**Background**

Border guards, rescue teams and fire services need to watch a stretch of country for hours from places that have no runway. A crew of two arrives by car, puts the aircraft together and sends it up. They need an unarmed, battery-powered observation aircraft that rises vertically and cruises on a wing, with a steerable sensor head under its belly.

**Goals**

- Rise from and land on a flat, clear spot 6 m square.
- Carry a payload of 2 kg: a day camera, a thermal camera and a rangefinder that see all round, and from the horizon to straight down.
- Stay up for three hours, and hold 90 km/h when needed.
- Weigh 15.5 kg ready to fly.
- Come apart by hand, without tools, into pieces no longer than 1.35 m. The payload comes off by hand too.
- Let the ground crew cut all the drives with one control on the outside.

**Constraints**

- Manoeuvres and hard landings load the structure to 3 g. At top speed the tail carries 32 N.
- It works in air from -20 to +45 °C, in full sun and in light rain.
- 100 aircraft are made a year.
- The maker is a small workshop for light plastic and metal parts. It has no laminating room, and its largest machine for solid plastic shapes takes pieces about 400 mm long.

**Design reasoning**

**Up on four rotors, away on one**

Hover needs a lot of thrust for a minute or two, and cruise needs little for three hours. One set of propellers that tilts would serve both, but its pivots would carry full thrust, and a jammed one would prevent a landing. A tail-sitter would stand a long wing upright in the wind. I use four fixed lift rotors and a nose propeller. The price is about 1.5 kg of idle motors, rotors and controllers in cruise.

The 21 inch rotors stand 976 mm apart lengthwise and 1,114 mm across. Their tips clear the wing's trailing edge by 60 mm and, in plan, the nose propeller's disc by 75 mm. Each gives 74 N at 6,500 rpm, 296 N in all.

**A long wing that packs short**

The site allows a span of 4.76 m with 0.6 m to spare at each end. The area is 1.08 m², so the aspect ratio is 21, which keeps induced drag low. Three panels would be too long to pack, so there are five, and each boom is clamped between two of them. The same joints then serve wing and boom.

A cranked tube carries bending across each joint, about 120 mm deep in the spar. At the boom's inner face, 3 g gives 72 N × 1.27 m from the outer panel and 86 N × 0.46 m from the mid panel, or 131 N m with nothing taken off for the panels' own weight. On a 16 mm tube with an 8 mm bore that is about 350 MPa. The panels' weight takes off about 30 %, which still leaves 6061, with its yield near 276, little margin, so this joiner is 7075. The outer joint sees 29 N m, and 6061 with a 2 mm wall does, at about 108 MPa.

**Booms that twist the wing**

When front and rear rotors pull unequally, a boom pitches. I allow 30 N m, a difference of 61 N between the two. The 20 mm spar is too soft for that, so in the centre panel it runs inside a braided carbon box of 50.8 × 25.4 mm, with over four times its torsion constant. The moment enters as 400 N on a pin 75 mm behind the spar and leaves through the saddle's lugs, 124 mm apart, into the pod.

Along the boom, four 4 mm carbon rods carry the rotors' bending past the joiner: 74 N × 488 mm over a depth of 24.5 mm puts about 59 MPa in each.

**Skins and shells without a laminating room**

Laminate would be lightest, but the shop can't make it. The wing skins are ASA, 0.95 mm thick, vacuum-formed in female tools and bonded over routed foam cores. A hollow wing would save foam, but 45 K of sun stretches ASA by about 0.4 %, and wide bare skin would buckle.

Sculpted pieces are sintered PA12, which needs no moulds at 100 aircraft a year. The 400 mm limit cuts the pod into three sections, and each boom and each aileron into three. Nylon and ASA grow differently, so the skins lie on nylon ribs in 0.55 mm of elastic glue. Flat plates are laser-cut aluminium; motor mounts and bearing seats are machined.

**A sensor head in the pod's weakest place**

The head belongs near the middle of lift, under the wing, but its opening takes the belly out of the pod where it bends most. A 19 mm high sill inside each edge carries that bending past. The 5 kg battery lies ahead, against the tail.

The head pans endlessly through a slip ring and tilts from 20° up to 110° down. Direct-drive motors avoid gear play. Each holds 0.1 N m, so about 1 kg of tilting mass must balance within 10 mm. The unit stands on four rubber buffers in a belly tray, held by four push pins; a plug mates as the tray goes up.

**One tail boom and three legs**

Running the lift booms back to the tail would make them too long to pack without more joints. A single 25 mm carbon tube with a 1 mm wall carries a V-tail and a lower fin. 32 N about 1 m behind the pod gives about 78 MPa across the collar's dowel hole. Two aluminium dogs take its twist.

Three hollow nylon legs keep the head at least 26 mm off the ground, measured at the thermal window's rim with the head tilted 53° down. At 3 g a front leg takes about 140 N and the rear one, alone behind the centre of mass, about 190 N. An upright nose blade clears the ground by only 5 mm, so its controller parks it level before take-off and landing.

**What the motors and servos must hold**

- **Lift:** hover at 15.5 kg needs 38 N a rotor. 41 N takes 1.05 N m at 4,850 rpm, against 1.1 rated and 2.2 peak.
- **Nose:** 0.7 N m at 7,000 rpm is 513 W. At 70 % propeller efficiency that is 14 N of thrust at 90 km/h.
- **Ailerons:** half the dynamic pressure at 90 km/h, 191 Pa, over 0.046 m² at a 26 mm arm needs 0.23 N m. The servo gives 0.5, through arms of equal length. The smaller ruddervators use the same servo.

**Wires across joints that open by hand**

The pack is 44 V and 25 Ah. Its current passes one switch board under the wing seat, and an outside button opens that switch. The 250 A peak is for seconds only.

Keyed plugs mate as panels meet. Spring tongues latch the panels, and buttons or pressed keys release them. Lift power runs behind the spar into the booms, and three phase leads run through each arm. Servo leads have slack, so that a servo can be drawn out.

**Building and servicing**

The power board and autopilot go into the pod's middle section, the nose and tail sections are bonded to it, and radio, nose drive and legs follow. Head and tray go up as one unit. Wing panels are built on their spars and closed with the top skin. In the field the tail latches in, the centre wing drops onto its plugs, and two long pins lock it. Booms and panels push on. The battery goes in last, and its cover traps the pins. The power board is reached through the payload bay, and the autopilot through a screwed belly hatch.

**Check against the brief**

- **Site of 6 m:** met in size, at 4.76 × 2.37 m with the rotors parked lengthwise. Holding position in wind is to be tested.
- **Payload of 2 kg:** the plate that carries it sees about 50 MPa at 3 g. The whole path, with buffers and pins, is to be tested.
- **View:** missed in places. The axes cover it, but the legs and the chin aerial cut narrow strips near the horizon, and the view ahead passes through the propeller's disc. Will you accept these gaps, since a turn of the aircraft uncovers what they hide? Clearing them takes folding legs and new places for aerial and propeller.
- **Three hours:** to be tested. Two minutes of hover take 1.8 Ah, which leaves 7.7 A, or 340 W. With 40 W for electronics, 60 % drive efficiency and 20 m/s, drag must stay under 9 N. That is demanding with legs and idle rotors in the stream. The sum also drains the pack, with warm cells and 15.5 kg. Drag, a reserve and the loss at -20 °C have to be worked out; if they don't fit, the legs, which are slim ellipses already, must fold and the lift motors be faired.
- **90 km/h:** to be tested, against the 14 N above, once the drag at that speed is worked out.
- **15.5 kg:** missed. The estimate is 17.8 kg, because formed skins on foam and sintered shells outweigh laminate. Thrust is still 1.7 times the weight, but hover torque reaches 1.12 N m, just over the rating, and the 3 g stresses rise by 15 %. Wing skins and all large shells but the radome must be bought in as carbon laminate, which costs moulds. Whether that sheds 2.3 kg has to be worked out, as 1.8 m² of skin and 0.5 m² of pod wall weigh only 2.7 kg today, and so has the glue line on the nylon ribs, which outgrow carbon by about 1 mm in the sun.
- **Packing:** met. The longest piece is the tail boom with its hub, at 1.20 m. The lift booms are 1.05 m with their rotors turned across.
- **No tools:** met for the field joints and payload. Latch forces are to be tested.
- **Drive cut-off:** one button in the rear end of the tail hub, 0.98 m from the nearest blade tip; to be tested. On the pod's side a hand would have to reach between turning rotors. The button's two wires pass through the tail joint. A contact that opens there in flight would stop every drive, so the joint must be shaken on test.
- **3 g and the tail load:** the joiners hold even at 17.8 kg, with 282 MPa against about 500 for 7075 and 124 against 276 for 6061. The tail tube isn't shown to hold: the dowel hole's edge raises its 78 MPa threefold or more, and the supplier must state a strength to set against that. The nylon round the payload opening and in the leg roots is to be tested.
- **Climate:** to be tested. The lift and nose motors are unsealed, so they must be ordered with coated windings. At -20 °C the tail socket keeps about 0.01 mm of its 0.11 mm play. The XPS cores serve to about 75 °C; how hot the grey skins get in full sun at +45 °C is still to be calculated, and if it is more, they must be painted white.
- **Workshop:** met in size for sintering, as the longest piece, a boom's middle, is 370 mm. The maker must say whether its router takes the 0.79 m foam cores, and its machines 100 aircraft a year.

One more weak spot is the stance. The centre of mass lies only about 75 mm inside the line between a front foot and the rear one, so a side gust can tip the parked aircraft. The front feet must stand wider apart; how far has to be worked out for the side wind it must stand, and the leg roots will bend more.

The model below still has the narrow stance and the heavy skins and shells. I hold back its release until both are changed, the weight is down to 15.5 kg and you have answered on the gaps in the view.

design.py (build123d, millimetres) builds the pieces and their assembly, and ends with product, the parts list, where each made piece names the folder of its shop programs. Its other words: bodies: what moves as one, the first standing still; joins: how the copies of a body hold; joints: a tree, each at 0 in the pose drawn; loops: pins that close a linkage; cables: drawn only; order: each copy with the way it comes from, and how far; show: about six seconds of the product at work; yearly: how many are made in a year; spec: the ratings, loads, sizes and flows of such a product; drives: what moves each axis; tools: tool points with their payload; balances: it walks, flies, swims or balances. Part 1 of 5:

FILE: design.py
"""A VTOL fixed-wing observation aircraft. Nose toward -y, left wing toward +x, feet on z = 0, y = 0 at the wing root's leading edge."""
import math
from bisect import bisect
from collections import namedtuple
from functools import cache
from itertools import accumulate

from build123d import *

# Such airframes are laminated in carbon; here the wing is formed ASA bonded all over foam cores, on carbon tubes, and sculpted shells are sintered PA12

# ---- Fasteners and field joints
INSERT_L = 4  # brass heat-set inserts, in holes of d + 1
CLEAR = {2.5: 2.9, 3: 3.4, 4: 4.5}  # clearance holes
PLUG_D, PLUG_L, PLUG_FLANGE, PLUG_NOSE_D, PLUG_NOSE_L, PLUG_FLAT = 13, 12, (15, 1.5), 10, 6, 1  # keyed blind-mate connector of the outer joints, the tail boom and the payload
POWER_PLUG, POWER_FLANGE, POWER_SCREWS = (13, 34), (15, 50, 2), ((0, -21.5), (0, 21.5))  # that of the lift power, at the saddle and the booms' inner joints
Tongue = namedtuple("Tongue", "w t root lift barb nose play")
WING_TONGUE, TAIL_TONGUE, HOOK = Tongue(10, 3, 24, 2.6, 1.8, 7, 0.6), Tongue(8, 2, 16, 1.6, 1, 5, 0.35), 12  # spring latches; barb and catch are undercut, so that a pull draws them together
TAIL_BOOM_TONGUE = TAIL_TONGUE._replace(nose=5.5, play=0.8)  # its barb's tip lands 0.55 past the lip, more than pod and plug stray together
BOOM_TONGUE = WING_TONGUE._replace(t=2.5)  # beside a boom: 13 N on its button free it
BUTTON_STEM, BUTTON_PAD, BUTTON_W, BUTTON_Z = (1.2, 3.6), (2.5, 11.5), 12, (12.5, 15)  # that button: stem and pad from the boom's wall, the pad's width, its underside and top over the tongue
TWIST_PIN_D, TWIST_PIN_L, TWIST_PIN_OUT, TWIST_BUSH = 6, 20, 8, (10, 8)  # diamond pins, and their steel bushes in the booms
TWIST_SLOT, TWIST_FLATS, TWIST_GLUE = 7.5, 9, 0.3  # a bush's slot frees the pitch from the joiner by 0.75 each way, where boom and rib stray 0.25 each; its flats; the glue round it

# ---- Wing
ROOT_CHORD, WING_Z, INCIDENCE = 256, 287, 3
FOIL_TOP, FOIL_BOTTOM = 0.085, 0.025  # of the chord, above and below the chord line
EDGE = 0.8  # the land that every trailing edge ends in
SKIN, BOND, RIB_INSET = 0.95, 0.09, 1.14  # skin; half the glue line between the skins; cores and plywood ribs below the surface
ELASTIC = 0.55  # line of elastic polyurethane glue between a skin and the nylon saddle, end ribs and tips, which grow 0.3 more over the chord at 70 C
SPIGOT_INSET, LAND, LAND_Y, TIP_LAND_Y = SKIN + ELASTIC, 23, 125.5, 155  # a short land in the middle of each such line sets its thickness, and is its fixed point
CORE_ROOF, FLUTE_END = 2, 20  # the foam that is left over a flute, and beyond its ends
CORE_NOSE, CORE_END_Y, CORE_PLAY, POCKET_R = 2.5, 232, 0.1, 4.5  # a bead of thickened glue fills the nose ahead of the cores and laps both skins
SURFACE_WALL, TIP_WALL = 0.9, 1.1  # of ailerons and tail; of a wing tip's spigot
BOOM_X, BOOM_HALF = 557, 27
CENTRE_HALF = BOOM_X - BOOM_HALF
MID_SPAN, MID_DIHEDRAL, JOINT_LE, JOINT_TE = 814, 2, 11, 254
TIP_SPAN, TIP_DIHEDRAL, TIP_TE, TIP_SWEEP = 988, 4, 230, 195  # the dihedral adds to the mid panel's
AILERON_END, HINGE_Y, HINGE_Z, HINGE_ROD_D = 885, 191, 4.3, 3
SKIN_END_Y, WEB_Y, WEB_T = HINGE_Y - 3.6, HINGE_Y - 10, 2
AILERON_BUSH, HINGE_LAND, REAMED = (4.5, 3), 8, 0.03  # bush in a hinge rib; length and play of the reamed holes that hold a hinge rod
KNEE, KNEE_R, JOINER_D, JOINER_IN, JOINER_PLAY = 2, 200, 16, 120, 0.08  # a joiner's bend lies just outside the joint face; its legs are ground
CROSS_PIN_D, CROSS_PIN_L, CROSS_PIN_DEEP = 3, 24, 2  # lies in a slot in the joint face, and sets a joiner's depth and the plane of its bend
FLANGE, SPIGOT, RIB_T, RIB_END_Y = 4, 8, 3, 222
SPAR_Y, SPAR_Z, SPAR_D, TIP_SPAR_D, TIP_SPAR_END = 80, 7.5, 20, 12, 476
REAR_Y, REAR_Z, REAR_D = 155, 5.5, 8
BOX_H, BOX_W, BOX_Z, BOX_WALL, BOX_R, BOX_SPIGOT = 25.4, 50.8, 7.3, 1, 2.5, 20  # torsion box, 1 x 2 inch, round the centre spar, from the saddle to each boom: 30 N m twist it 0.7 degrees
END_POST, END_GUSSET, END_GUSSET_Y = 10, 20, (130, 150)  # a centre end rib is widened to carry the twist pin's load past the power plug: at the box's end, and along its rear wall; where that tapers
END_SLOT, END_GLUE = (8, 16, 3.5), 0.2  # the cables' way through that gusset (height, length, corner radius), and its glue line on the box
CABLE_Y, CABLE_Z, LATCH_Y, LATCH_Z = 122, 6.5, 172, 6
HINGE_RIBS = (296, 590)
TIP_REAR_X = (HINGE_RIBS[0] - RIB_T / 2, 744.5)  # the rear spar takes over where the swept edge ends the main one
SADDLE_HALF, SADDLE_RIB_X, SEAT_Z, SADDLE_PLUG, SADDLE_WEBS = 82, (79, 88), -7.5, (33, 125, 273), range(22, 207, 23)
SADDLE_POST_X, SADDLE_POST_Y, SADDLE_RIM = 71, (42, 183), 7  # its ribs are this wide from lug to lug, where they carry the booms' pitch torque
SADDLE_SLOT, SADDLE_SLOT_Z = (11, 18, 5), 4  # the cables' way through each rib: height, length and corner radius; 30 N m a side give 12 MPa round it
SADDLE_KEEL = 3  # web under the top skin's land, where a hand presses the wing onto its plugs
WING_PIN_X, WING_PIN_Z, WING_PIN_D, WING_PIN_Y, WING_PIN_HEAD, LUGS_Y, LUG_T = 76, 259, 5, (-34, 192), (7, 6), (50, 174), 12
HORN_X, ARM_L, ARM_T, ARM_HUB_R, ARM_END_R, ARM_PIN_D, SERVO_Y = 282, 14, 3, 4.5, 2.8, 2, 122
TAIL_ARM_HOLES, PIN_HOLE_D = (8, 22), ARM_PIN_D + REAMED
CLEVIS_HOLE_D = 1.95  # the rear clevis's nylon cheeks grip their pin
SERVO_L, SERVO_W, SERVO_T, SERVO_NOSE, SERVO_PLUG, SERVO_PLUG_Y, SERVO_PLUG_PLAY = 26, 30, 10, 6, (6, 8, 5), -9, 0.2  # 10 mm wing servo, and the plug in its back
SPLINE_D, SPLINE_ROOT_D, SPLINE_TEETH, SPLINE_L = 6, 5.5, 25, 2  # the standard 25T servo spline
SERVO_FACE_X = HORN_X - ARM_T / 2 - 1
SERVO_HATCH, SENSOR_HATCH = (238, 291, 91, 139), (293, 346, 94, 135)  # x0, x1, y0, y1
PITOT_X, PITOT_Y, PITOT_Z, PITOT_TIP_Y, PITOT_HOLE = 336, 50, -21, -50, 8

# ---- Booms and lift drives
BOOM_Y, ROTOR_Y, BOOM_WALL, BOOM_R = 94, 488, 2, 5
BOOM_ROWS = [(-185, 27, 272, 305), (-120, 27, 271, 307), (-20, 27, 271, 311), (80, 27, 271, 307), (185, 27, 272, 305)]  # y, half width, z0, z1
ARM_ROWS = [(185, 27, 272, 305), (215, 25.5, 273, 305), (260, 20, 275, 305), (310, 14.5, 277, 305), (360, 12, 278, 305), (410, 12.5, 278.5, 305), (450, 14.5, 278.5, 306)]
ARM_TUBE_D, ARM_TUBE_Z, ARM_TUBE_Y, DRAIN_D, DRAIN_Y = 16, 293, (142, 432), 3, 200
LONGERON_D, LONGERON_Y, LONGERONS = 4, 220, [(x, z) for x in (-20, 20) for z in (277, 301.5)]  # carbon rods that carry the rotors' bending across the wing, past the joiner
BOOM_PLATE_L, BOOM_PLATE_W, PLATE_T, BOOM_PLATE_Z = 314, 40, 1.5, 271
BOOM_PLATE_SCREWS = [(x, y) for x in (-14.5, 14.5) for y in (-150, 0, 150)]
SINK_Y, SINK_L, SINK_W, SINK_RIM, SINK_PROUD = 96, 74, 28, 3, 1
SINK_GROOVES, SINK_GROOVE_W, SINK_GROOVE_DEEP, SINK_SCREWS = (-10, -5, 0, 5, 10), 2.5, 2, ((-7, -24), (7, -12))
BRACKET_Z, BRACKET_T, CUP_D, CUP_H, CUP_BORE, CUP_STEP, CUP_SEAT_D = 275, 4, 72, 12, 69, 8, 54
CUP_CHAMFER, CUP_CHAMFER_ARC, CUP_NOTCH_W = 6, 135, 10
TONGUE_END, TONGUE_END_W, TONGUE_ROOT_W = 82, 23, 33
BRACKET_SCREWS = ((-9, -45), (9, -45), (-7, -74), (7, -74))
MOTOR_PCD, VENT_W, VENT_ARC = 30, 4, 14
LIFT_D, LIFT_H, ROTOR_PCD, ROTOR_HUB_H = 68, 38, 18, 10
LIFT_BLADE = [(8, 18, 10), (30, 25, 18), (60, 40, 20), (95, 45, 15), (140, 42, 11), (190, 34, 8), (235, 24, 6), (266, 11, 5)]  # radius, chord, pitch angle
ROTOR_ANGLES = {(1, -1): 122, (1, 1): 139, (-1, -1): 20, (-1, 1): 35}

# ---- Pod
AXIS_Z, NOSE_Y, POD_END_Y = 221, -362, 632
POD_ROWS = [  # y, half width, z0, z1, radius of the top corners and of the chines, half the flat floor, rise of the sloping flank
    (NOSE_Y, 42, 179, 263, 40, 39, 1, 2), (-343, 63, 170, 271, 37, 42, 8, 9), (-319, 85, 162, 279, 30, 42, 20, 18), (-292, 97, 156, 284, 22, 38, 30, 27),
    (-240, 101, 151, 284, 21, 32, 40, 34), (-150, 102, 149, 284, 21, 30, 43, 36), (0, 102, 149, 284, 21, 30, 45, 36), (200, 102, 149, 280, 20, 28, 46, 35),
    (320, 101, 151, 273, 20, 28, 46, 33), (400, 94, 155, 270, 26, 28, 45, 29), (480, 84, 162, 266, 32, 30, 40, 22), (550, 61, 177, 256, 32, 30, 20, 12),
    (602, 35, 196, 244, 21, 20, 6, 4), (POD_END_Y, 17, 204, 238, 15.5, 15, 0.7, 1.3)]
POD_WALL, PANEL, LEDGE, PROUD, LEG_PROUD, FRAME_T, SEAM = 1.6, 1.2, 3.2, -1, -2.8, 3, 0.4
POD_JOINTS = (-7, 335)  # the rear one lets the sections fit the powder bed
FRAME_KEYS, FRAME_KEY = ((-86, 224), (86, 224)), (6, 36)
COVER_Y, COVER_Z, COVER_SCREW_Y, FINGER_X = (-292, -20), 271, -246, 60
TRAY_Y, TRAY_Z, TRAY_PINS_Y, TRAY_PIN_Z = (POD_JOINTS[0], 185), 213, (6, 169), 205
TRAY_PIN_D, TRAY_PIN_STROKE, TRAY_PIN_CASE, TRAY_PIN_SUNK, PAYLOAD_PLUG_AT = 6, 2.5, (9, 14), 3.8, (83, 130, 215)
TRAY_PIN_BOLT, TRAY_PIN_LEAD, TRAY_PIN_NECK, TRAY_PIN_HEAD = (-10, 1.1), 0.6, 3, (7, 4.8, 7.8)  # from the pod's surface: the bolt's ends; its chamfer; the neck; the head's diameter and ends
TRAY_PIN_LUG, TRAY_PIN_NOTCH = (1.2, 3.7, -8), 0.3  # the pin's lug (width, reach, place), and the notch that it rests in
TRAY_SLOT, TRAY_RAMP = (3.6, 0.6), (9, 3, 0.55)  # the keyhole's slot and its lead-in; the ramp at its mouth: width, height, and where it starts from the pod's surface at the pin
BAY_Y, BAY_Z, BAY_R = (TRAY_Y[0] + 8, TRAY_Y[1] - 8), TRAY_Z - 15, 12  # the opening behind the tray, and its corners
SILL_X, SILL_H = 94, 19  # a sill along each edge of that opening carries the pod's bending past it: inner face and height
SILL_KNEE = (88, 160, 180)  # it widens and deepens round the rear corner, where the tail's load comes in: inner face, front and foot
HATCHES = {  # side (-1 belly, 1 top), outline as (half width, y), screws
    "front belly": (-1, ((50, 212), (50, 307)), ((0, 217), (0, 302))),
    "rear belly": (-1, ((50, 309), (50, 447)), ((-44, 316), (44, 316), (-44, 440), (44, 440))),
    "avionics": (1, ((56, 286), (55, 357)), ((-50, 318), (50, 318))),
    "service": (1, ((53, 361), (52, 385)), ((-46, 373), (46, 373))),
    "radome": (1, ((58, 413), (51, 480), (38, 540), (20, 579)), ((0, 419), (0, 572))),
}
ALTIMETER, ALTIMETER_Y, ALTIMETER_Z, BELLY_SLOPE = (68, 74, 18), 368, 153.3, 3
SIDE_X, SIDE_Y, SIDE_Z, SIDE_L, SIDE_H = 101, 259, 227, 126, 64
SIDE_SCREWS = [(u, v) for u in (-57, 57) for v in (-26, 26)]
SIDE_RIM, SIDE_RIM_T = 4, 2.5  # the wall is backed this far round a side plate, and this deep under its seat
BELLY_Y, BELLY_Z, BELLY_L, BELLY_W, BELLY_VENT = -108, 150.5, 137, 58, (26, 32)
BELLY_SCREWS = [(x, y) for x in (-23, 23) for y in (-62, 62)]
NOSE_ESC_SCREWS = [(x, y) for x in (-10, 10) for y in (-38, 38)]
BLADE_SCREWS, LIGHT_Y, LIGHT_Z = ((0, -32), (0, 32)), -230, 235
LEG_ROOT, LEG_FLANGE, LEG_SCREWS = (70, -213), (54, 70), [(u, v) for u in (-19, 19) for v in (-25, 25)]
LEG_ROWS = [(7, 131, -234, 34, 10), (60, 112, -228, 41, 12), (115, 91, -221, 49, 14), (145, 78, -217, 56, 17), (160, 71, -215, 58, 20), (186, 59, -213, 60, 24)]  # z, x, y, chord, thickness
FIN_LEG_ROWS = [(7, 0, 538, 58, 13), (60, 0, 530, 68, 15), (120, 0, 520, 80, 17), (160, 0, 513, 90, 19), (195, 0, 510, 100, 22)]
FIN_LEG_FLANGE, FIN_LEG_SCREWS, LEG_WALL = ((22, 452), (22, 545), (10, 574)), ((-15, 460), (15, 460), (-15, 545), (15, 545)), 2
LEG_BLEND, FOOT_BRIDGE, FOOT_SEAT = 3, 8, 3
LEG_BULKHEAD, LEG_VENT_D = 9, 5  # a front leg leans out, so its root is solid this far from the pod's surface; powder escapes through the vent
BATTERY, BATTERY_Y, BATTERY_Z = (132, 200, 96), -132, 172
BATTERY_PLUG, BATTERY_PLUG_Y, BATTERY_SOCKET, BATTERY_SOCKET_SCREWS, TERMINALS = (10, 30, 8), -39.5, (17, 38, 11.8), ((0, -23), (0, 23)), (9, -26)
RAIL_X, STRAPS_Y, STRAP_W, STRAP_T, STRAP_Z = 43, (-165, -80), 25, 1.3, 168
POWER_BOARD, POWER_HOLES, POWER_Y, POWER_Z, BOARD_T = (110, 100), [(x, y) for x in (-50, 50) for y in (-45, 45)], 62, 265, 1.6
POWER_PORTS = {"battery +": (0, -9), "battery -": (0, -42), "left +": (-16, -9), "left -": (-31, -9), "right +": (16, -9), "right -": (31, -9), "nose +": (49, -9), "nose -": (42, -9),
               "left bus": (-36.5, 45), "tail bus": (-16.5, 45), "autopilot power": (1.5, 45), "autopilot signals": (17.5, 45), "right bus": (36.5, 45),
               "ball bus": (-50, 33), "nose bus": (50, 33), "left light": (-50, 22), "right light": (50, 22), "enable": (50, 13)}
WIRE_HOLES = {"battery": 6.5, "left": 4.4, "right": 4.4, "nose": 3}
PILOT_PORTS = {"power": (-1, -26), "signals": (15, -26), "radio": (-30, 0), "satellite": (-9, 26), "altimeter": (12, 26)}
BALL_PORTS = {"supply": (10, -28), "video": (12, 28), "slip ring": (0, 19), "pan motor": (-27, 0), "pan encoder": (27, 0)}
PILOT_BOARD, PILOT_HOLES, PILOT_Y, PILOT_Z = (70, 62), [(x, y) for x in (-30, 30) for y in (-26, 26)], 259, 239
DAMPERS, DAMPER_D, DAMPER_Z = [(x, y) for x in (-22, 22) for y in (-20, 20)], 10, (248, 256)
GNSS_Y, GNSS_Z = 458, 240

# ---- Nose drive
CONE_D, CONE_TOP_D, CONE_H, CONE_LAND, CONE_BORES, CONE_HOLE = 82, 48, 16, 2, ((56, 8), (40, 12)), 14
CONE_SLOTS, CONE_SLOT_W, CONE_SLOT_R, CONE_SLOT_STEP, CONE_SCREW_R, CONE_SEAT = 24, 3, (26.5, 30.5, 37), 4, 33, (7, 3)
FIREWALL_HOLE, FIREWALL_VENT, FIREWALL_LUG, CONE_PILOT_H = 50, (58, 74), (14, 12), 3
NOSE_MOTOR_D, NOSE_MOTOR_H, NOSE_HUB_H, NOSE_SHAFT_D, NOSE_ANGLE = 44, 34, 12, 6, 96
NOSE_BLADE = [(8, 14, 20), (30, 18, 38), (60, 31, 33), (95, 37, 24), (135, 34, 17), (175, 25, 13), (216, 9, 11)]

# ---- Tail
TAIL_TUBE_D, TAIL_TUBE_Y, TAIL_FRAME_Y, TAIL_FRAME_T, TAIL_LAND_Y, TAIL_LAND_D = 25, (524, 1625), 520, 6, (532, 546), 25.03  # the socket's front land is reamed
TAIL_SEAT_D, TAIL_SEAT_L = 24.92, 25  # the tube's front end is ground down, so that the nylon land leaves it free in frost
DOG_W, DOG_L, DOG_PLAY, DOG_LEAD, SLEEVE_D, SLEEVE_L, SLEEVE_LUG = 12, 8, 0.04, 0.6, 30, 26, 4  # two dogs on the tail collar lead the tail's twist into a sleeve in the pod
COLLAR_GAP = 1  # the plug alone stops the boom: the pod grows 0.5 toward the collar in 45 K, and strays 0.25
TAIL_DOWEL_D, TAIL_DOWEL_L = 2, 6  # dowels clock plug, collar and hub on the tube
V_ANGLE, V_ROOT, V_SPAN, V_LE, V_TE, V_HINGE_Y, V_FOIL = 35, 50, 359, 1539, 1713, 1658, 0.04
V_RODS_Y, V_ROD_D, V_ROD_X, V_LATCH_Y, V_KNUCKLES, V_WIRE_X = (1568, 1614), 5, (20, 170), 1595, (110, 290), (55.5, 299.5)
V_BUSH, V_KNUCKLE_W, V_WIRE_D, V_CHANNEL_D, V_LAND = (3.5, 3), 6, 2, 3.2, 4
V_KEY, KEY_T, KEY_TRAVEL = (42, 1579, -7.2), 1, 2
HUB_ROWS = [(1525, 14.2, 14.2), (1548, 15, 20), (1580, 16, 36), (1625, 16, 46), (1660, 13, 44), (1688, 3, 26)]  # y, radius between the three arms and along them
FIN_DEPTH = 121
BUTTON_END_Y, BUTTON_HOLE, BUTTON_BOSS = 1696, 12.2, 19  # the enable button looks aft from the hub's end, where no hand comes near the rotors

# ---- Sensor ball
BALL_Y, BALL_Z, BALL_R, HEAD_R, HEAD_HALF, HEAD_WALL, HEAD_SPLIT, PAN, TILT = 86, 107, 75, 72, 54.5, 2, -32, -32, 44
BALL_HOLE_D, YOKE_TOP, YOKE_ARM_X, CHEEK_WALL = 158, 79, (56, 61), 1.6
YOKE_FORK_Z, YOKE_ARM_HALF = 52, (45, 43.5)  # under the cheeks the arms' rims end in a land: half their width at the tilt axis and at the fork
WINDOWS = {"day": (-25, 25, 35), "range": (22, 22, 47)}  # across, up, diameter
THERMAL, BEZEL_Y, BEZEL_BLEND, GLASS_T = (1, -24, 44), -64, (13, 26), 2
HEAD_SCREWS = [(s * x, z) for s in (-1, 1) for x, z in ((47, -36), (51, 0), (47, 36))] + [(0, -59)]
CHEEK_SCREWS = ((-22, 38), (22, 38))
BENCH_LEADS, GROMMET_D = ((-29, -7), (33, -8)), 9
BENCH_Y, BENCH_T, BENCH_SCREWS, CAMERA_SCREW_PITCH = 24, 2.5, ((-30, -24), (33, -24), (-4, 43)), 16
TILT_FACE_X, HUB_R, DRIVE_FLANGE_Z, DRIVE_SCREW_R, SHAFT_SCREW_R, TRUNNION_SCREW_R = -43, 23.5, (18, 21), 26, 11.5, 18
BEARING_Z, PAN_BEARING_Z, TRUNNION_BEARING_Z, STATOR_Z, CAP_LEAD = 4.5, 28.5, 4.5, 14.6, (18, 3)  # 6803 bearings, 17 x 26 x 5; stator 40 x 8
RING_SEAT, JOURNAL, SLIP = 13.005, 8.505, 8.485  # radii: H7 seat and m5 journal of a bearing, whose outer ring is bonded so that it keeps its play, and where rings are bonded on
# Turned pieces: (radius, z) along the outside and along the bore
HOUSING = ([(21.5, 4.2), (22, 4.7), (22, 18), (29.5, 18), (29.5, 21), (22, 21), (22, 24), (21.5, 24.5)],
           [(13.3, 4.2), (RING_SEAT, 4.5), (RING_SEAT, 9.5), (11.75, 9.5), (11.75, 10.5), (19.25, 10.5), (19.25, STATOR_Z), (20.025, STATOR_Z), (20.025, 24.2), (20.3, 24.5)])
PAN_CAP = ([(29.5, 21), (29.5, 24), (23.2, 24), (23.2, 29), (22.7, 29.5), (16, 29.5), (16, 33.2), (15.7, 33.5)],
           [(22.3, 21), (22.025, 21.3), (22.025, 24.7), (19.5, 24.7), (19.5, 27.5), (11.75, 27.5), (11.75, 28.5), (RING_SEAT, 28.5), (RING_SEAT, 33.2), (13.3, 33.5)])
SHAFT_FOOT = [(8.7, -1.5), (9, -1.2), (9, 0), (15, 0), (15, 3.5), (9.5, 3.5), (9.5, 4.5), (JOURNAL, 4.5), (JOURNAL, 10), (SLIP, 10.5)]
PAN_SHAFT = (SHAFT_FOOT + [(SLIP, 38.5), (8.1, 39)], [(6.5, -1.5), (6.5, 39)])
TILT_SHAFT = (SHAFT_FOOT + [(SLIP, 24.5), (8.1, 25)], [(6.5, -1.5), (6.5, 25)])
CIRCLIP_GROOVE = (16.2, 33.5, 1.1)  # DIN 471 17 x 1: diameter, z, width
TRUNNION = ([(13.65, -1.5), (13.95, -1.2), (13.95, 0), (21.5, 0), (21.5, 2), (9.5, 2), (9.5, 4.5), (JOURNAL, 4.5), (JOURNAL, 9.5), (SLIP, 9.8), (SLIP, 13.6), (8.1, 14)], [(6.5, -1.5), (6.5, 14)])
TRUNNION_HOUSING = ([(21.6, 4.5), (22, 4.9), (22, 6.5), (29.5, 6.5), (29.5, 9.5), (16, 9.5), (16, 10.5)], [(13.3, 4.5), (RING_SEAT, 4.8), (RING_SEAT, 9.5), (11.75, 9.5), (11.75, 10.5)])
TAIL_COLLAR = ([(14.55, -DOG_L), (14.95, 0.4 - DOG_L), (14.95, 0), (17, 0), (17, 1), (14, 6)], [(12.85, -DOG_L), (12.55, 0.3 - DOG_L), (12.55, 6)])
TAIL_SLEEVE = ([(14.6, 0), (SLEEVE_D / 2, 0.4), (SLEEVE_D / 2, SLEEVE_L)], [(12.525, 0), (12.525, SLEEVE_L - 0.6), (13.125, SLEEVE_L)])
NOSE_CONE = ([(CONE_D / 2, 0), (CONE_D / 2, CONE_LAND), (CONE_TOP_D / 2, CONE_H)],
             [(28, 0), (28, 8), (20, 8), (20, 12), (CONE_HOLE / 2, 12), (CONE_HOLE / 2, CONE_H)])
RECEIVER_T, BUFFER_XY, BUFFER_H, BUFFER_TAP, WASHER_T, STANDOFF_XY, STANDOFF_H, BALL_BOARD, SLIP_RING_D = 3, 66, 15, 5, 0.8, 27, 25, 66, 12.4
PAN_Z = BALL_Z + YOKE_TOP
RECEIVER_Z = PAN_Z + DRIVE_FLANGE_Z[0] - RECEIVER_T

# ---- Frames of the left side; across() gives the right
WING = Pos(0, 0, WING_Z) * Rot(-INCIDENCE, 0, 0)
MID = WING * Pos(BOOM_X + BOOM_HALF + KNEE, 0, SPAR_Z) * Rot(0, -MID_DIHEDRAL, 0) * Pos(0, 0, -SPAR_Z)
KINK = Pos(MID_SPAN + KNEE, 0, SPAR_Z) * Rot(0, -TIP_DIHEDRAL, 0) * Pos(0, 0, -SPAR_Z)
TIP = MID * KINK
BOOM = Pos(BOOM_X, BOOM_Y, 0)
VEE = Pos(0, 0, AXIS_Z) * Rot(0, -V_ANGLE, 0)
YOKE = Pos(0, BALL_Y, BALL_Z) * Rot(0, 0, PAN)
HEAD = YOKE * Rot(TILT, 0, 0)
DOWN, OUT, IN, AFT, FORE = Rot(180, 0, 0), Rot(0, 90, 0), Rot(0, -90, 0), Rot(-90, 0, 0), Rot(90, 0, 0)  # turn +z to -z, +x, -x, +y, -y
NOSE = Pos(0, NOSE_Y, AXIS_Z) * FORE
SIDE = Location(Plane((SIDE_X, SIDE_Y, SIDE_Z), (0, 1, 0), (1, 0, 0)))
BELLY = Pos(0, BELLY_Y, BELLY_Z) * DOWN
CHIN = Pos(0, -270, 154.5) * Rot(174, 0, 0)
RADAR = Pos(0, ALTIMETER_Y, ALTIMETER_Z) * Rot(BELLY_SLOPE, 0, 0)
TAIL_JOINT, TAIL_AXIS = Pos(0, TAIL_FRAME_Y, AXIS_Z), Pos(0, 0, AXIS_Z) * AFT
SADDLE_PLUGS = [Pos(s * SADDLE_PLUG[0], *SADDLE_PLUG[1:]) * Rot(0, 0, 90 * s) * DOWN for s in (1, -1)]
PAYLOAD_PLUG = Pos(PAYLOAD_PLUG_AT)
BATTERY_SEAT = Pos(0, BATTERY_PLUG_Y, BATTERY_Z - 12) * Rot(0, 0, 90)
BALL_BOARD_AT = Pos(0, BALL_Y, RECEIVER_Z + RECEIVER_T + STANDOFF_H)
HERE = Location()
SUB, CUT_TO = Mode.SUBTRACT, Mode.INTERSECT
ON_FLOOR = (Align.CENTER, Align.CENTER, Align.MIN)


# ======== Shapes that many pieces share
def block(x0, x1, y0, y1, z0, z1, at=HERE):
    return at * Solid.make_box(abs(x1 - x0), abs(y1 - y0), abs(z1 - z0), Plane((min(x0, x1), min(y0, y1), min(z0, z1))))


def rod(at, d, z0, z1):
    return at * Solid.make_cylinder(d / 2, abs(z1 - z0), Plane((0, 0, min(z0, z1))))


def bar(d, x0, x1, y, z, at=HERE):
    """A cylinder along the span."""
    return rod(at * Pos(0, y, z) * OUT, d, x0, x1)


def outline(points, r=0):
    face = Face(Wire.make_polygon(points))
    return face.fillet_2d(r, face.vertices()) if r else face


def slab(at, w, h, r, z0, z1):
    """A rectangle with round corners, from z0 to z1."""
    return at * Solid.extrude(outline([(x * w / 2, y * h / 2, z0) for x, y in ((-1, -1), (1, -1), (1, 1), (-1, 1))], r), (0, 0, z1 - z0))


def web(points, x0, x1, r=0):
    """An outline of (y, z), from x0 to x1."""
    return Solid.extrude(outline([(x0, y, z) for y, z in points], r), (x1 - x0, 0, 0))


def ring_of(r, start=0, count=4):
    return [(r * math.cos(a), r * math.sin(a)) for a in (math.radians(start + 360 * k / count) for k in range(count))]


def spots(at, points, z=0):
    return [at * Pos(x, y, z) for x, y in points]


def across(at, flip="x"):
    """The same place on the right side, for a piece that is symmetric about the axis named, or mirrored in x."""
    plane, other = Plane(at), lambda v: Vector(-v.X, v.Y, v.Z)
    return Location(Plane(other(plane.origin), other(plane.x_dir) * (-1 if flip == "x" else 1), other(plane.z_dir) * (-1 if flip == "z" else 1)))


def mirrored(left):
    with BuildPart() as right:
        add(mirror(left, Plane.YZ, mode=Mode.PRIVATE))
    return right.part


def bosses(seats, d=2.5, deep=6):
    return [rod(at, d + 5.5, -deep, 0) for at in seats]


def insert_holes(seats, d=2.5, deep=6.5):
    return [rod(at, d + 1, -deep, 1) for at in seats]


def screw_holes(seats, d=2.5, deep=4, above=3):
    """Clearance holes with a flat seat for the head."""
    return [rod(at, CLEAR[d], -deep, 1) + rod(at, 2 * d + 0.6, 0, above) for at in seats]


def turned(outside, bore):
    with BuildPart() as piece:
        revolve(outline([(r, 0, z) for r, z in outside + bore[::-1]]), Axis.Z)
    return piece.part


def even(rows, count):
    """Rows at even steps, on curves that pass through the given ones and never overshoot them."""
    steps = [math.hypot(b[0] - a[0], max(abs(v - u) for u, v in zip(a[1:4], b[1:4]))) for a, b in zip(rows, rows[1:])]
    rates = [[(v - u) / h for u, v in zip(a, b)] for a, b, h in zip(rows, rows[1:], steps)]
    slopes = [rates[0], *([2 * p * q / (p + q) if p * q > 0 else 0 for p, q in zip(a, b)] for a, b in zip(rates, rates[1:])), rates[-1]]
    out = []
    for i in range(count):
        s, k = i * sum(steps) / (count - 1), 0
        while k < len(steps) - 1 and s > steps[k]:
            s, k = s - steps[k], k + 1
        t, h = s / steps[k], steps[k]
        out.append([(1 + 2 * t) * (1 - t) ** 2 * a + t * (1 - t) ** 2 * h * p + t * t * (3 - 2 * t) * b + t * t * (t - 1) * h * q for a, b, p, q in zip(rows[k], rows[k + 1], slopes[k], slopes[k + 1])])
    return out


def hull_section(y, half, z0, z1, n_top, n_bottom, mid):
    """The outline across y. A fullness of 2 is an ellipse, 5 nearly square."""
    edges = []
    for high, power in ((z1 - mid, n_top), (z0 - mid, n_bottom)):
        turns = [k * math.pi / 400 for k in range(401)]
        fine = [(half * math.copysign(abs(math.cos(t)) ** (2 / power), math.cos(t)), mid + high * round(math.sin(t), 9) ** (2 / power)) for t in turns]
        run = [0, *accumulate(math.dist(a, b) for a, b in zip(fine, fine[1:]))]
        inner = [[a + (b - a) * (s - run[i]) / (run[i + 1] - run[i]) for a, b in zip(fine[i], fine[i + 1])] for k in range(1, 14) for s in [run[-1] * k / 14] for i in [bisect(run, s) - 1]]
        ways = [Vector(0, 0, math.copysign(run[-1] / 14, way * high)) for way in (1, -1)]
        edges.append(Edge.make_spline([Vector(x, y, z) for x, z in (fine[0], *inner, fine[-1])], ways, parameters=list(range(15)), scale=False))
    return Wire(edges)


def hull(rows):
    """A smooth fairing along y."""
    return Solid.make_loft([hull_section(*row) for row in even(rows, 9)])


def chined_section(y, half, z0, z1, r_top, r_low, floor, rise):
    """The pod's outline across y: a flat floor, sloping flanks, upright sides and a flat top, with round corners."""
    slope = math.degrees(math.atan2(rise, half - r_low - floor))
    corners = [(floor, z0 + r_low, r_low, -90, slope - 90), (half - r_low, z0 + r_low + rise, r_low, slope - 90, 0), (half - r_top, z1 - r_top, r_top, 0, 90)]
    corners += [(-x, z, r, 180 - b, 180 - a) for x, z, r, a, b in corners[::-1]]
    arcs = []
    for x, z, r, a, b in corners:
        start, end, handle = Pos(x, y, z) * Rot(0, -a, 0), Pos(x, y, z) * Rot(0, -b, 0), 4 / 3 * r * math.tan(math.radians(b - a) / 4)
        arcs.append(Edge.make_bezier(*[(at * Pos(r, 0, h)).position for at, h in ((start, 0), (start, handle), (end, -handle), (end, 0))]))
    return Wire([edge for arc, after in zip(arcs, arcs[1:] + arcs[:1]) for edge in (arc, Edge.make_line(arc @ 1, after @ 0))])


def duct(rows, wall=0):
    """A boom's body: rectangles with round corners along y."""
    return Solid.make_loft([outline([(-half + wall, y, z0 + wall), (half - wall, y, z0 + wall), (half - wall, y, z1 - wall), (-half + wall, y, z1 - wall)], BOOM_R - wall).outer_wire()
                            for y, half, z0, z1 in even(rows, 10)])


def strut(rows, wall=0):
    """A leg's body: level ellipses, long in y."""
    return Solid.make_loft([Wire.make_ellipse(chord / 2 - 2 * wall, thick / 2 - wall, Plane((x, y, z), (0, 1, 0))) for z, x, y, chord, thick in even(rows, 9)])


# ---- Aerofoils: span along x, chord along y. A plan gives the leading and trailing edge at x.
def thickness(u):
    return 2.969 * math.sqrt(u) - 1.26 * u - 3.516 * u**2 + 2.843 * u**3 - 1.036 * u**4


def centre_plan(x):
    return 0, ROOT_CHORD


def mid_plan(x):
    return JOINT_LE * x / MID_SPAN, ROOT_CHORD + (JOINT_TE - ROOT_CHORD) * x / MID_SPAN


def tip_plan(x):
    return JOINT_LE + TIP_SWEEP * (1 - math.sqrt(1 - (x / TIP_SPAN) ** 2)), JOINT_TE + (TIP_TE - JOINT_TE) * x / TIP_SPAN


def tail_plan(x):
    return V_LE + 118 * (1 - math.sqrt(1 - ((x - 45) / 315) ** 2)), V_TE


def fin_plan(x):
    return 1529 + 123 * (1 - (1 - (x / 123) ** 3.2) ** 0.55), 1688 + x / 8


def half_foil(u, height, chord):
    return abs(height) * chord * thickness(u) + EDGE / 2 * u**4


def surface(plan, x, y, height):
    """How far the aerofoil stands off its chord line at (x, y); the height's sign gives the side."""
    le, te = plan(x)
    return math.copysign(half_foil((y - le) / (te - le), height, te - le) + BOND, height)


def foil_line(plan, x, height, inset=0):
    le, te = plan(x)
    fine = [(le + (te - le) * u, half_foil(u, height, te - le)) for u in ((1 - math.cos(math.pi * k / 280)) / 2 for k in range(281))]
    if inset:
        fine = [(y + inset * (b[1] - a[1]) / math.dist(a, b), z - inset * (b[0] - a[0]) / math.dist(a, b)) for a, (y, z), b in zip(fine, fine[1:], fine[2:])]
        fine = [p for p in fine if p[1] > 0.02]
        fine = [(fine[0][0] - 0.01, 0), *fine[1:-1], (fine[-1][0] + 0.02 / abs(height), 0)]
    ys, points = [y for y, _ in fine], []
    for k in range(15):
        y = ys[0] + (ys[-1] - ys[0]) * (1 - math.cos(math.pi * k / 28))
        (y0, z0), (y1, z1) = fine[(i := min(bisect(ys, y), len(ys) - 1)) - 1], fine[i]
        points.append(Vector(x, y, math.copysign(BOND + max(z0 + (z1 - z0) * (y - y0) / (y1 - y0), 0), height)))
    return Edge.make_spline(points, parameters=list(range(15)))


def closed(a, b, *corners):
    path = [a @ 1, *corners, b @ 1]
    return Wire([a, *[Edge.make_line(p, q) for p, q in zip(path, path[1:])], b, Edge.make_line(b @ 0, a @ 0)])


def foil_section(plan, x, inset=0, top=FOIL_TOP, bottom=FOIL_BOTTOM):
    return closed(foil_line(plan, x, top, inset), foil_line(plan, x, -bottom, inset))


def steps(x0, x1, count):
    return [x0 + (x1 - x0) * k / (count - 1) for k in range(count)]


def foil(plan, stations, inset=0, top=FOIL_TOP, bottom=FOIL_BOTTOM):
    return Solid.make_loft([foil_section(plan, x, inset, top, bottom) for x in stations])


def skin(plan, stations, height):
    return Solid.make_loft([closed(foil_line(plan, x, height), foil_line(plan, x, height, SKIN), (x, plan(x)[1], math.copysign(BOND, height))) for x in stations])


def window(plan, x, y0, y1, x0, x1):
    """A lightening hole through a rib."""
    return web([(y0, surface(plan, x, y0, -FOIL_BOTTOM) + 3.6), (y1, surface(plan, x, y1, -FOIL_BOTTOM) + 3.6), (y1, surface(plan, x, y1, FOIL_TOP) - 4), (y0, surface(plan, x, y0, FOIL_TOP) - 4)], x0, x1, 1.5)


def surface_blank(hinge_y, hinge_z, x0, x1):
    """All that lies behind a control surface's bevelled nose."""
    nose = [(70, 9), (0, 9), (-1.6, 3.2), (-3.4, 1.6)]
    return web([(hinge_y + y, hinge_z + z) for y, z in nose + [(y, -z) for y, z in nose[::-1]]], x0, x1)


def surface_room(plan, stations, y0, top, bottom):
    """The hollow of a control surface."""
    corners = lambda x: [(x, y, surface(plan, x, y, h) - math.copysign(SURFACE_WALL, h)) for y, h in ((y0, -bottom), (plan(x)[1] - 13, -bottom), (plan(x)[1] - 13, top), (y0, top))]
    return Solid.make_loft([Wire.make_polygon(corners(x)) for x in stations], ruled=True)


# ---- The spring latch. Its frame lies on the joint face; the tongue points along way * x, its barb to -z.
def along_tongue(at, way, side, w):
    return at * Solid.extrude(outline([(way * x, -w / 2, z) for x, z in side]), (0, w, 0))


def undercut(depth):
    return depth * math.tan(math.radians(HOOK))


def tongue(at, way, reach, size):
    t, tip, heel = size.t / 2, size.t / 2 + 0.2 + size.barb, reach + size.play
    return along_tongue(at, way, [(-size.root - 1, t), (-size.root - 1, -t), (heel, -t), (heel - undercut(tip - t), -tip), (heel + 0.8, -tip), (reach + size.nose, -0.2), (reach + size.nose, t)], size.w)


def tongue_room(at, way, size):
    return block(-way * size.root, way * 2, -size.w / 2 - 0.6, size.w / 2 + 0.6, -size.t / 2 - 0.6, size.t / 2 + size.lift, at)


def tongue_window(at, way, reach, size):
    top, edge, deep = size.t / 2 + size.lift, -size.t / 2 - 0.2, size.barb + 0.4
    return along_tongue(at, way, [(-2, top), (-2, edge), (reach, edge), (reach - undercut(deep), edge - deep), (reach + 1, edge - deep), (reach + 1, top)], size.w + 0.6)


def wing_latch(at):
    """Its barb and its button look up, clear of the hands that carry the wing."""
    return at * Pos(0, LATCH_Y, LATCH_Z) * DOWN


def slot_bore(at, d, x0, x1):
    """A pin's hole along the span, a little longer in y so that the pitch from the main spar needn't be exact."""
    return slab(at * OUT, d, d + 0.8, d / 2 - 0.05, x0, x1)


# ---- Connectors. Their frame lies on the joint face, and the plug points along z.
def flatted(at, d, z0, z1):
    """A cylinder with a flat toward +y."""
    return rod(at, d, z0, z1) - block(-d, d, d / 2 - PLUG_FLAT, d, z0 - 1, z1 + 1, at)


def round_ended(at, w, length, z0, z1, play=0):
    """A block along y, square at one end and round at the other, so that it goes in one way only."""
    w, length = w + play, length + play
    with BuildSketch() as shape:
        with BuildLine():
            FilletPolyline((w / 2, (length - w) / 2), (w / 2, -length / 2), (-w / 2, -length / 2), (-w / 2, (length - w) / 2), radius=1.5)
            ThreePointArc((-w / 2, (length - w) / 2), (0, length / 2), (w / 2, (length - w) / 2))
        make_face()
    return at * Pos(0, 0, z0) * Solid.extrude(shape.face(), (0, 0, z1 - z0))


def plug_bore(at, back=PLUG_L + 4, ahead=PLUG_L + 4):
    """The flat clocks a plug or socket, and its flange stops in the counterbore."""
    return flatted(at, PLUG_D + 0.15, -back, ahead) + rod(at, PLUG_FLANGE[0] + 0.2, -PLUG_FLANGE[1], PLUG_FLANGE[1])


def power_screws(at, way, deep=0):
    """The heads of a power plug's (way = -1) or socket's screws, or so far behind them."""
    return [seat * Pos(0, 0, -deep) for seat in spots(at * Rot(0, 90 + 90 * way, 0), POWER_SCREWS)]


def power_pad(at, way, deep=6.5):
    return slab(at, POWER_FLANGE[0] + 4, POWER_FLANGE[1] + 4, 4, way * 0.8, way * deep)


def power_bore(at, way):
    w, length, t = POWER_FLANGE
    return [round_ended(at, *POWER_PLUG, -PLUG_L - 1, PLUG_L + 1, 0.15), slab(at, w + 0.4, length + 0.4, 2, -t, t), *insert_holes(power_screws(at, way, t), deep=5.5)]


# ======== Wing
CENTRE_SKIN_X = CENTRE_HALF - FLANGE - ELASTIC
MID_SKIN_X = (FLANGE + ELASTIC, MID_SPAN - FLANGE - ELASTIC)
TIP_SKIN_X = steps(FLANGE - 1 + ELASTIC, AILERON_END - ELASTIC, 13)
BOOM_REACH, RIB_REACH = 6, FLANGE + SPIGOT  # how deep a latch's catch lies


def make_centre_top_skin():
    with BuildPart() as piece:
        add(skin(centre_plan, (-CENTRE_SKIN_X, CENTRE_SKIN_X), FOIL_TOP))
    return piece.part


def make_centre_bottom_skin():
    with BuildPart() as piece:
        add(skin(centre_plan, (0, CENTRE_SKIN_X - SADDLE_HALF - ELASTIC), -FOIL_BOTTOM))
    return piece.part


def hatch_slab(hatch, grow, z0, z1):
    x0, x1, y0, y1 = hatch
    return slab(Pos((x0 + x1) / 2, (y0 + y1) / 2), x1 - x0 + 2 * grow, y1 - y0 + 2 * grow, max(3 + grow, 1), z0, z1)


@cache
def make_left_mid_top_skin():
    with BuildPart() as piece:
        add(skin(mid_plan, MID_SKIN_X, FOIL_TOP))
    return piece.part


@cache
def make_left_mid_bottom_skin():
    with BuildPart() as piece:
        add(skin(mid_plan, MID_SKIN_X, -FOIL_BOTTOM))
    return piece.part


def make_right_mid_top_skin():
    return mirrored(make_left_mid_top_skin())


def make_right_mid_bottom_skin():
    with BuildPart() as piece:
        add(make_left_mid_bottom_skin())
        add([hatch_slab(SENSOR_HATCH, 0, -10, 0), rod(Pos(PITOT_X, PITOT_Y), PITOT_HOLE, -10, 0)], mode=SUB)
    return mirrored(piece.part)


@cache
def make_left_tip_top_skin():
    with BuildPart() as piece:
        add(skin(tip_plan, TIP_SKIN_X, FOIL_TOP))
        split(bisect_by=Plane.XZ.offset(-SKIN_END_Y))
    return piece.part


@cache
def make_left_tip_bottom_skin():
    with BuildPart() as piece:
        add(skin(tip_plan, TIP_SKIN_X, -FOIL_BOTTOM))
        split(bisect_by=Plane.XZ.offset(-SKIN_END_Y))
        add(hatch_slab(SERVO_HATCH, 0, -10, 0), mode=SUB)
    return piece.part


def make_right_tip_top_skin():
    return mirrored(make_left_tip_top_skin())


def make_right_tip_bottom_skin():
    return mirrored(make_left_tip_bottom_skin())


def make_tube(d, bore, length):
    """Tube, rod or disc along z."""
    with BuildPart() as piece:
        Cylinder(d / 2, length, align=ON_FLOOR)
        if bore:
            Hole(bore / 2)
    return piece.part


TUBES = {  # carbon, bought cut to length with chamfered ends: outside, bore, length, and what the order says of its fits
    "Centre spar": (SPAR_D, JOINER_D, 2 * CENTRE_HALF - 1, "bore H8"), "Centre rear spar": (REAR_D, TWIST_PIN_D, 2 * CENTRE_HALF - 1, "bore H8"),
    "Mid spar": (SPAR_D, JOINER_D, MID_SPAN - 2 * KNEE, "bore H8"), "Mid rear spar": (REAR_D, TWIST_PIN_D, MID_SPAN + 1, "bore H8"), "Tip spar": (TIP_SPAR_D - 0.1, 9, TIP_SPAR_END - 10, "ground"),
    "Tip rear spar": (REAR_D, TWIST_PIN_D, TIP_REAR_X[1] - TIP_REAR_X[0], "as wrapped"), "Aileron rod": (HINGE_ROD_D, 0, AILERON_END + 7, "ground h7"),
    "Arm tube": (ARM_TUBE_D, 13, ARM_TUBE_Y[1] - ARM_TUBE_Y[0], "as wrapped"), "Longeron": (LONGERON_D, 0, 2 * LONGERON_Y, "pultruded"),
    "Tail boom": (TAIL_TUBE_D, 23, TAIL_TUBE_Y[1] - TAIL_TUBE_Y[0], f"ground h8, the front {TAIL_SEAT_L} to {TAIL_SEAT_D} h8, three dowel holes"),
    "Tail rod": (V_ROD_D, 3, V_ROD_X[1] - V_ROD_X[0], "as wrapped"), "Hinge wire": (V_WIRE_D, 0, V_WIRE_X[1] - V_WIRE_X[0], "ground h7"),
}
END_RIB_X = CENTRE_HALF - FLANGE - SPIGOT
NOSE_CORE_X, BOX_X, REAR_CORE_X = ((SADDLE_RIB_X[1] + 0.15, END_RIB_X - short - 0.15) for short in (0, END_POST, END_GUSSET))


def make_carbon(name):
    d, bore, length, _ = TUBES[name]
    with BuildPart() as piece:
        add(make_tube(d, bore, length))
        chamfer(piece.edges().filter_by(GeomType.CIRCLE), min((d - bore) / 6, 0.5))
    return piece.part


def box_section(at, inset, z0, z1):
    return slab(at * Pos(0, SPAR_Y, BOX_Z) * OUT, BOX_H - 2 * inset, BOX_W - 2 * inset, BOX_R - inset, z0, z1)


def make_torsion_box():
    with BuildPart() as piece:
        with BuildSketch():
            RectangleRounded(BOX_H, BOX_W, BOX_R)
            RectangleRounded(BOX_H - 2 * BOX_WALL, BOX_W - 2 * BOX_WALL, BOX_R - BOX_WALL, mode=SUB)
        extrude(amount=BOX_X[1] - BOX_X[0])
    return piece.part

def box_spigot(at, x, way, length=BOX_SPIGOT):
    """Bonded into an end of the torsion box."""
    with BuildPart() as piece:
        add(box_section(at, BOX_WALL + 0.1, x - way, x + way * length))
        add([slab(at * Pos(0, SPAR_Y + s * 17, BOX_Z) * OUT, 18, 9, 2, x + way * 2, x + way * (length + 10)) for s in (-1, 1)], mode=SUB)
    return piece.part


# ---- Foam cores carry the top skin all over, and the bottom skin every 22 mm or less. The foam is XPS 300
# From below, each has round grooves (diameter, x0, x1, y, z) for the spars and flat pockets (x0, x1, y0, y1, roof) for cables, fittings and lightness
Core = namedtuple("Core", "plan x0 x1 y0 y1 grooves pockets")
THROUGH = 23
NOSE_CORE_HALF, REAR_CORE_HALF = ((x1 - x0) / 2 for x0, x1 in (NOSE_CORE_X, REAR_CORE_X))
MID_CORE_X = (FLANGE + SPIGOT + CORE_PLAY, MID_SPAN - FLANGE - SPIGOT - CORE_PLAY)
TIP_CORE_X = list(zip((FLANGE - 1 + SPIGOT, *[x + RIB_T / 2 for x in HINGE_RIBS]), (*[x - RIB_T / 2 for x in HINGE_RIBS], AILERON_END - SPIGOT)))


def latch_notch(x, way, y1=LATCH_Y + 8):
    return *sorted((x - way * 8, x + way * 16)), LATCH_Y - 8, y1, THROUGH


def flutes(plan, x0, x1, *bands):
    """Lightening pockets along the span. A bare strip of skin 22 wide buckles at 0.5 % strain; sun and load together give it 0.4."""
    x0, x1 = x0 + FLUTE_END, x1 - FLUTE_END
    return [(x0, x1, *band, round(min(surface(plan, x, y, FOIL_TOP) for x in (x0, x1) for y in band) - RIB_INSET - CORE_ROOF, 1)) for band in bands]


FLUTES_AFT = ((163, 185), (188, 210))


def mid_core(*pockets):
    x0, x1 = MID_CORE_X
    lighter = flutes(mid_plan, x0, x1, (21, 42), (45, 66), (93.5, 115), (129, 147.5), *FLUTES_AFT)
    grooves = [(d + 0.2, x0 - 9, x1 + 9, y, z) for d, y, z in ((SPAR_D, SPAR_Y, SPAR_Z), (REAR_D, REAR_Y, REAR_Z), (REAR_D, CABLE_Y, CABLE_Z))]
    return Core(mid_plan, x0, x1, 0, CORE_END_Y, grooves, [latch_notch(x0, 1), latch_notch(x1, -1), *lighter, *pockets])


def tip_core(k, grooves, bands, pockets=()):
    x0, x1 = TIP_CORE_X[k]
    return Core(tip_plan, x0 + CORE_PLAY, x1 - CORE_PLAY, 0, WEB_Y - CORE_PLAY, [(d + 0.2, max(x0 - 9, 0), min(end, x1 + 9), y, z) for d, end, y, z in grooves], [*flutes(tip_plan, x0, x1, *bands), *pockets])


def hatch_pocket(hatch, roof, past=4):
    return hatch[0] - 4, hatch[1] + past, hatch[2] - 4, hatch[3] + 4, roof


TIP_JOINER_OUT, TIP_SPAR_GROOVE, TIP_REAR_GROOVE = 112, (TIP_SPAR_D, TIP_SPAR_END, SPAR_Y, SPAR_Z), (REAR_D, TIP_REAR_X[1], REAR_Y, HINGE_Z)
CORES = {  # the centre ones serve both sides
    "Centre nose core": Core(centre_plan, -NOSE_CORE_HALF, NOSE_CORE_HALF, 0, SPAR_Y - BOX_W / 2 - CORE_PLAY, [], flutes(centre_plan, -NOSE_CORE_HALF, NOSE_CORE_HALF, (11, 28), (31, 51))),
    "Centre rear core": Core(centre_plan, -REAR_CORE_HALF, REAR_CORE_HALF, SPAR_Y + BOX_W / 2 + CORE_PLAY, CORE_END_Y, [(REAR_D + 0.2, -REAR_CORE_HALF - 9, REAR_CORE_HALF + 9, REAR_Y, REAR_Z)],
                             [(-REAR_CORE_HALF - 8, REAR_CORE_HALF + 8, CABLE_Y - 9, CABLE_Y + 12, 10.5), *flutes(centre_plan, -REAR_CORE_HALF, REAR_CORE_HALF, (137, 148), *FLUTES_AFT)]),
    "Left mid core": mid_core(),
    "Right mid core": mid_core(hatch_pocket(SENSOR_HATCH, 8), (PITOT_X - 15, PITOT_X + 6, PITOT_Y - 7, CABLE_Y - 2, THROUGH)),
    **{f"{hand} tip core {k + 1}": core for hand in ("Left", "Right") for k, core in enumerate((
        tip_core(0, [(JOINER_D, TIP_JOINER_OUT, SPAR_Y, SPAR_Z), TIP_SPAR_GROOVE], [(28, 46), (49, 68), (91.5, 104), (134, 154), (157, 177)],
                 [(0, SERVO_HATCH[0] + 8, CABLE_Y - 15, CABLE_Y + 9, 10.5), hatch_pocket(SERVO_HATCH, 10.5, 12), latch_notch(TIP_CORE_X[0][0], 1, WEB_Y + 8)]),
        tip_core(1, [TIP_SPAR_GROOVE, TIP_REAR_GROOVE], [(56, 71), (89, 107), (110, 128), (131, 148), (162, 177)]), tip_core(2, [TIP_REAR_GROOVE], [(126, 148), (162, 177)])))},
}


def core_stations(core):
    return steps(core.x0 - 1, core.x1 + 1, 7 if core.plan is tip_plan else 2)


def core_outline(core):
    front = [(x, max(core.y0, core.plan(x)[0] + CORE_NOSE)) for x in steps(core.x0, core.x1, len(core_stations(core)))]
    with BuildSketch() as shape:
        with BuildLine():
            Spline(*front) if len(front) > 2 else Line(*front)
            Polyline(front[-1], (core.x1, core.y1), (core.x0, core.y1), front[0])
        make_face()
    return shape.face()


def groove(d, x0, x1, y, z):
    """As a ball mill leaves it."""
    cut = slab(Pos((x0 + x1) / 2, y), x1 - x0 + d, d, d / 2 - 0.02, -10, z + d / 2)
    return cut.fillet(d / 2 - 0.04, cut.edges().group_by(Axis.Z)[-1])


def pocket_outline(x0, x1, y0, y1, z=0):
    return outline([(x0, y0, z), (x1, y0, z), (x1, y1, z), (x0, y1, z)], POCKET_R)


def make_core(name):
    core = CORES[name]
    with BuildPart() as piece:
        add(foil(core.plan, core_stations(core), RIB_INSET))
        extrude(core_outline(core), THROUGH, both=True, mode=CUT_TO)
        for size in core.grooves:
            add(groove(*size), mode=SUB)
        for *size, roof in core.pockets:
            extrude(pocket_outline(*size, -10), roof + 10, dir=(0, 0, 1), mode=SUB)
    return mirrored(piece.part) if name.startswith("Right") else piece.part


def make_hinge_rib(x):
    """A plywood rib between two cores of the outer panel. It reaches through the web and carries the aileron in a bush"""
    with BuildPart() as piece:
        extrude(Pos(-x - RIB_T) * Face(foil_section(tip_plan, x + RIB_T / 2, RIB_INSET - 0.01)), RIB_T, dir=(1, 0, 0))
        split(bisect_by=Plane.XZ.offset(-WEB_Y + 0.1))
        add([block(-RIB_T / 2, RIB_T / 2, WEB_Y - 1, HINGE_Y, HINGE_Z - 2, HINGE_Z + 3), bar(8, -RIB_T / 2, RIB_T / 2, HINGE_Y, HINGE_Z)])
        add([bar(AILERON_BUSH[0] + 0.1, -5, 5, HINGE_Y, HINGE_Z), bar(REAR_D + 0.15, -5, 5, REAR_Y, HINGE_Z)], mode=SUB)
        if x < TIP_SPAR_END:
            add(bar(TIP_SPAR_D + 0.05, -5, 5, SPAR_Y, SPAR_Z), mode=SUB)
    return piece.part


def make_bush(bore, d, length):
    return make_ring(bore + 0.04, d, 0, length)


def make_hinge_web():
    """Closes the outer panel ahead of the aileron"""
    stations = steps(FLANGE + SPIGOT, AILERON_END - SPIGOT - 0.5, 9)
    edge = lambda height: [(x, surface(tip_plan, x, WEB_Y + WEB_T, height) - math.copysign(RIB_INSET, height)) for x in stations]
    with BuildPart() as piece:
        with BuildSketch(Plane.XZ):
            Polygon(*edge(-FOIL_BOTTOM), *edge(FOIL_TOP)[::-1], align=None)
            with Locations(*[(x, HINGE_Z - 2.2) for x in HINGE_RIBS]):
                Rectangle(RIB_T + 0.3, 20, align=(Align.CENTER, Align.MIN), mode=SUB)
        extrude(amount=WEB_T / 2, both=True)
    return piece.part


def land(plan, stations, y=LAND_Y, z0=-20, z1=30):
    """Stands proud of a spigot; the skins lie on it, and in elastic glue ahead of it and behind it."""
    return foil(plan, stations, RIB_INSET) & block(-TIP_SPAN, TIP_SPAN, y - LAND / 2, y + LAND / 2, z0, z1)


def end_rib(plan, x0, x1, inward, windows=((24, 65), (94, 111), (133, 147))):
    """A panel's end: the flange that shows, from x0 to x1, and the spigot that the skins are bonded to."""
    face = x1 if inward > 0 else x0
    stations = sorted((face - inward, face + inward * SPIGOT))
    with BuildPart() as piece:
        add([foil(plan, stations, SPIGOT_INSET), land(plan, stations)])
        split(bisect_by=Plane.XZ.offset(-(WEB_Y + WEB_T if plan is tip_plan else RIB_END_Y)))
        add(foil(plan, (x0, x1)))
        add([window(plan, face, y0, y1, face - 20, face + 20) for y0, y1 in windows], mode=SUB)
    return piece.part


def latching(rib, at, way, reach, size, slot, button):
    """Gives an end rib its spring tongue, and the tongue's release button, which comes up through a slot in the flange."""
    latch, half = wing_latch(at), size.w / 2
    with BuildPart() as piece:
        add([rib, block(-way * (size.root + 3), -way * FLANGE, -half - 2.5, half + 2.5, -3.6, 5.6, latch)])
        add([tongue_room(latch, way, size), block(-way * slot, way * 2, -half - 0.6, half + 0.6, -14, 0, latch)], mode=SUB)
        add([tongue(latch, way, reach, size), button])
    return piece.part


def tip_latching(rib):
    """At an outer joint the button is a bump on top of the wing."""
    high = round(surface(tip_plan, 0, LATCH_Y, FOIL_TOP) + 0.8 - LATCH_Z, 1)
    return latching(rib, HERE, -1, RIB_REACH, WING_TONGUE, 3.4, slab(wing_latch(HERE) * Pos(1.7), 2.4, WING_TONGUE.w - 0.4, 1, -high, 0))


def boom_latching(rib, at, way):
    """Beside a boom it is a pad on a stem, which reaches out over the skin, so that a fingertip clears the boom's wall"""
    latch, (near, far), (start, end), (under, top) = wing_latch(at), BUTTON_STEM, BUTTON_PAD, BUTTON_Z
    stem = [(near, 0), (near, under - 4), (start, top), (far + 1, top), (far + 1, under), (far, under - 1), (far, 0)]
    pad = slab(latch * Pos(-way * (start + end) / 2), end - start, BUTTON_W, 1, -top, -under)
    return latching(rib, at, way, BOOM_REACH, BOOM_TONGUE, FLANGE + 0.1, pad + along_tongue(latch, -way, [(x, -z) for x, z in stem], BOOM_TONGUE.w))


def cable_way(at, way):
    """A connector's frame on a joint face of the wing; the plug points along way * x."""
    return at * Pos(0, CABLE_Y, CABLE_Z) * (OUT if way > 0 else IN)


def cross_pin_slot(at):
    """Open toward +x of the joint face."""
    return slab(at * Pos(3 - CROSS_PIN_DEEP - CROSS_PIN_D / 2, SPAR_Y, SPAR_Z) * AFT, 6.1, CROSS_PIN_D + 0.1, CROSS_PIN_D / 2, -CROSS_PIN_L / 2 - 0.3, CROSS_PIN_L / 2 + 0.3)


@cache
def make_left_centre_end_rib():
    """Its gusset is bonded to the torsion box's rear wall, and leads the boom's pitching moment from the twist pin into the box"""
    post, gusset, back, (knee, toe) = END_RIB_X - END_POST, END_RIB_X - END_GUSSET, SPAR_Y + BOX_W / 2 + END_GLUE, END_GUSSET_Y
    plan = [(END_RIB_X + 1, SPAR_Y), (post, SPAR_Y), (post, back), (gusset, back), (gusset, knee), (END_RIB_X, toe), (END_RIB_X + 1, toe)]
    with BuildPart() as piece:
        add(boom_latching(end_rib(centre_plan, CENTRE_HALF - FLANGE, CENTRE_HALF, -1, [(24, 50)]), Pos(CENTRE_HALF), 1))
        add(box_spigot(HERE, END_RIB_X, -1, END_POST + BOX_SPIGOT))
        add(foil(centre_plan, (gusset - 1, END_RIB_X + 2), SPIGOT_INSET) & Solid.extrude(outline([(x, y, -20) for x, y in plan]), (0, 0, 50)))
        add([bar(SPAR_D + 0.1, 0, BOOM_X, SPAR_Y, SPAR_Z), bar(REAR_D + 0.1, 0, BOOM_X, REAR_Y, REAR_Z), slab(cable_way(HERE, 1), *END_SLOT, gusset - 1, END_RIB_X)], mode=SUB)
        add(power_bore(cable_way(Pos(CENTRE_HALF), 1), -1), mode=SUB)
    return piece.part
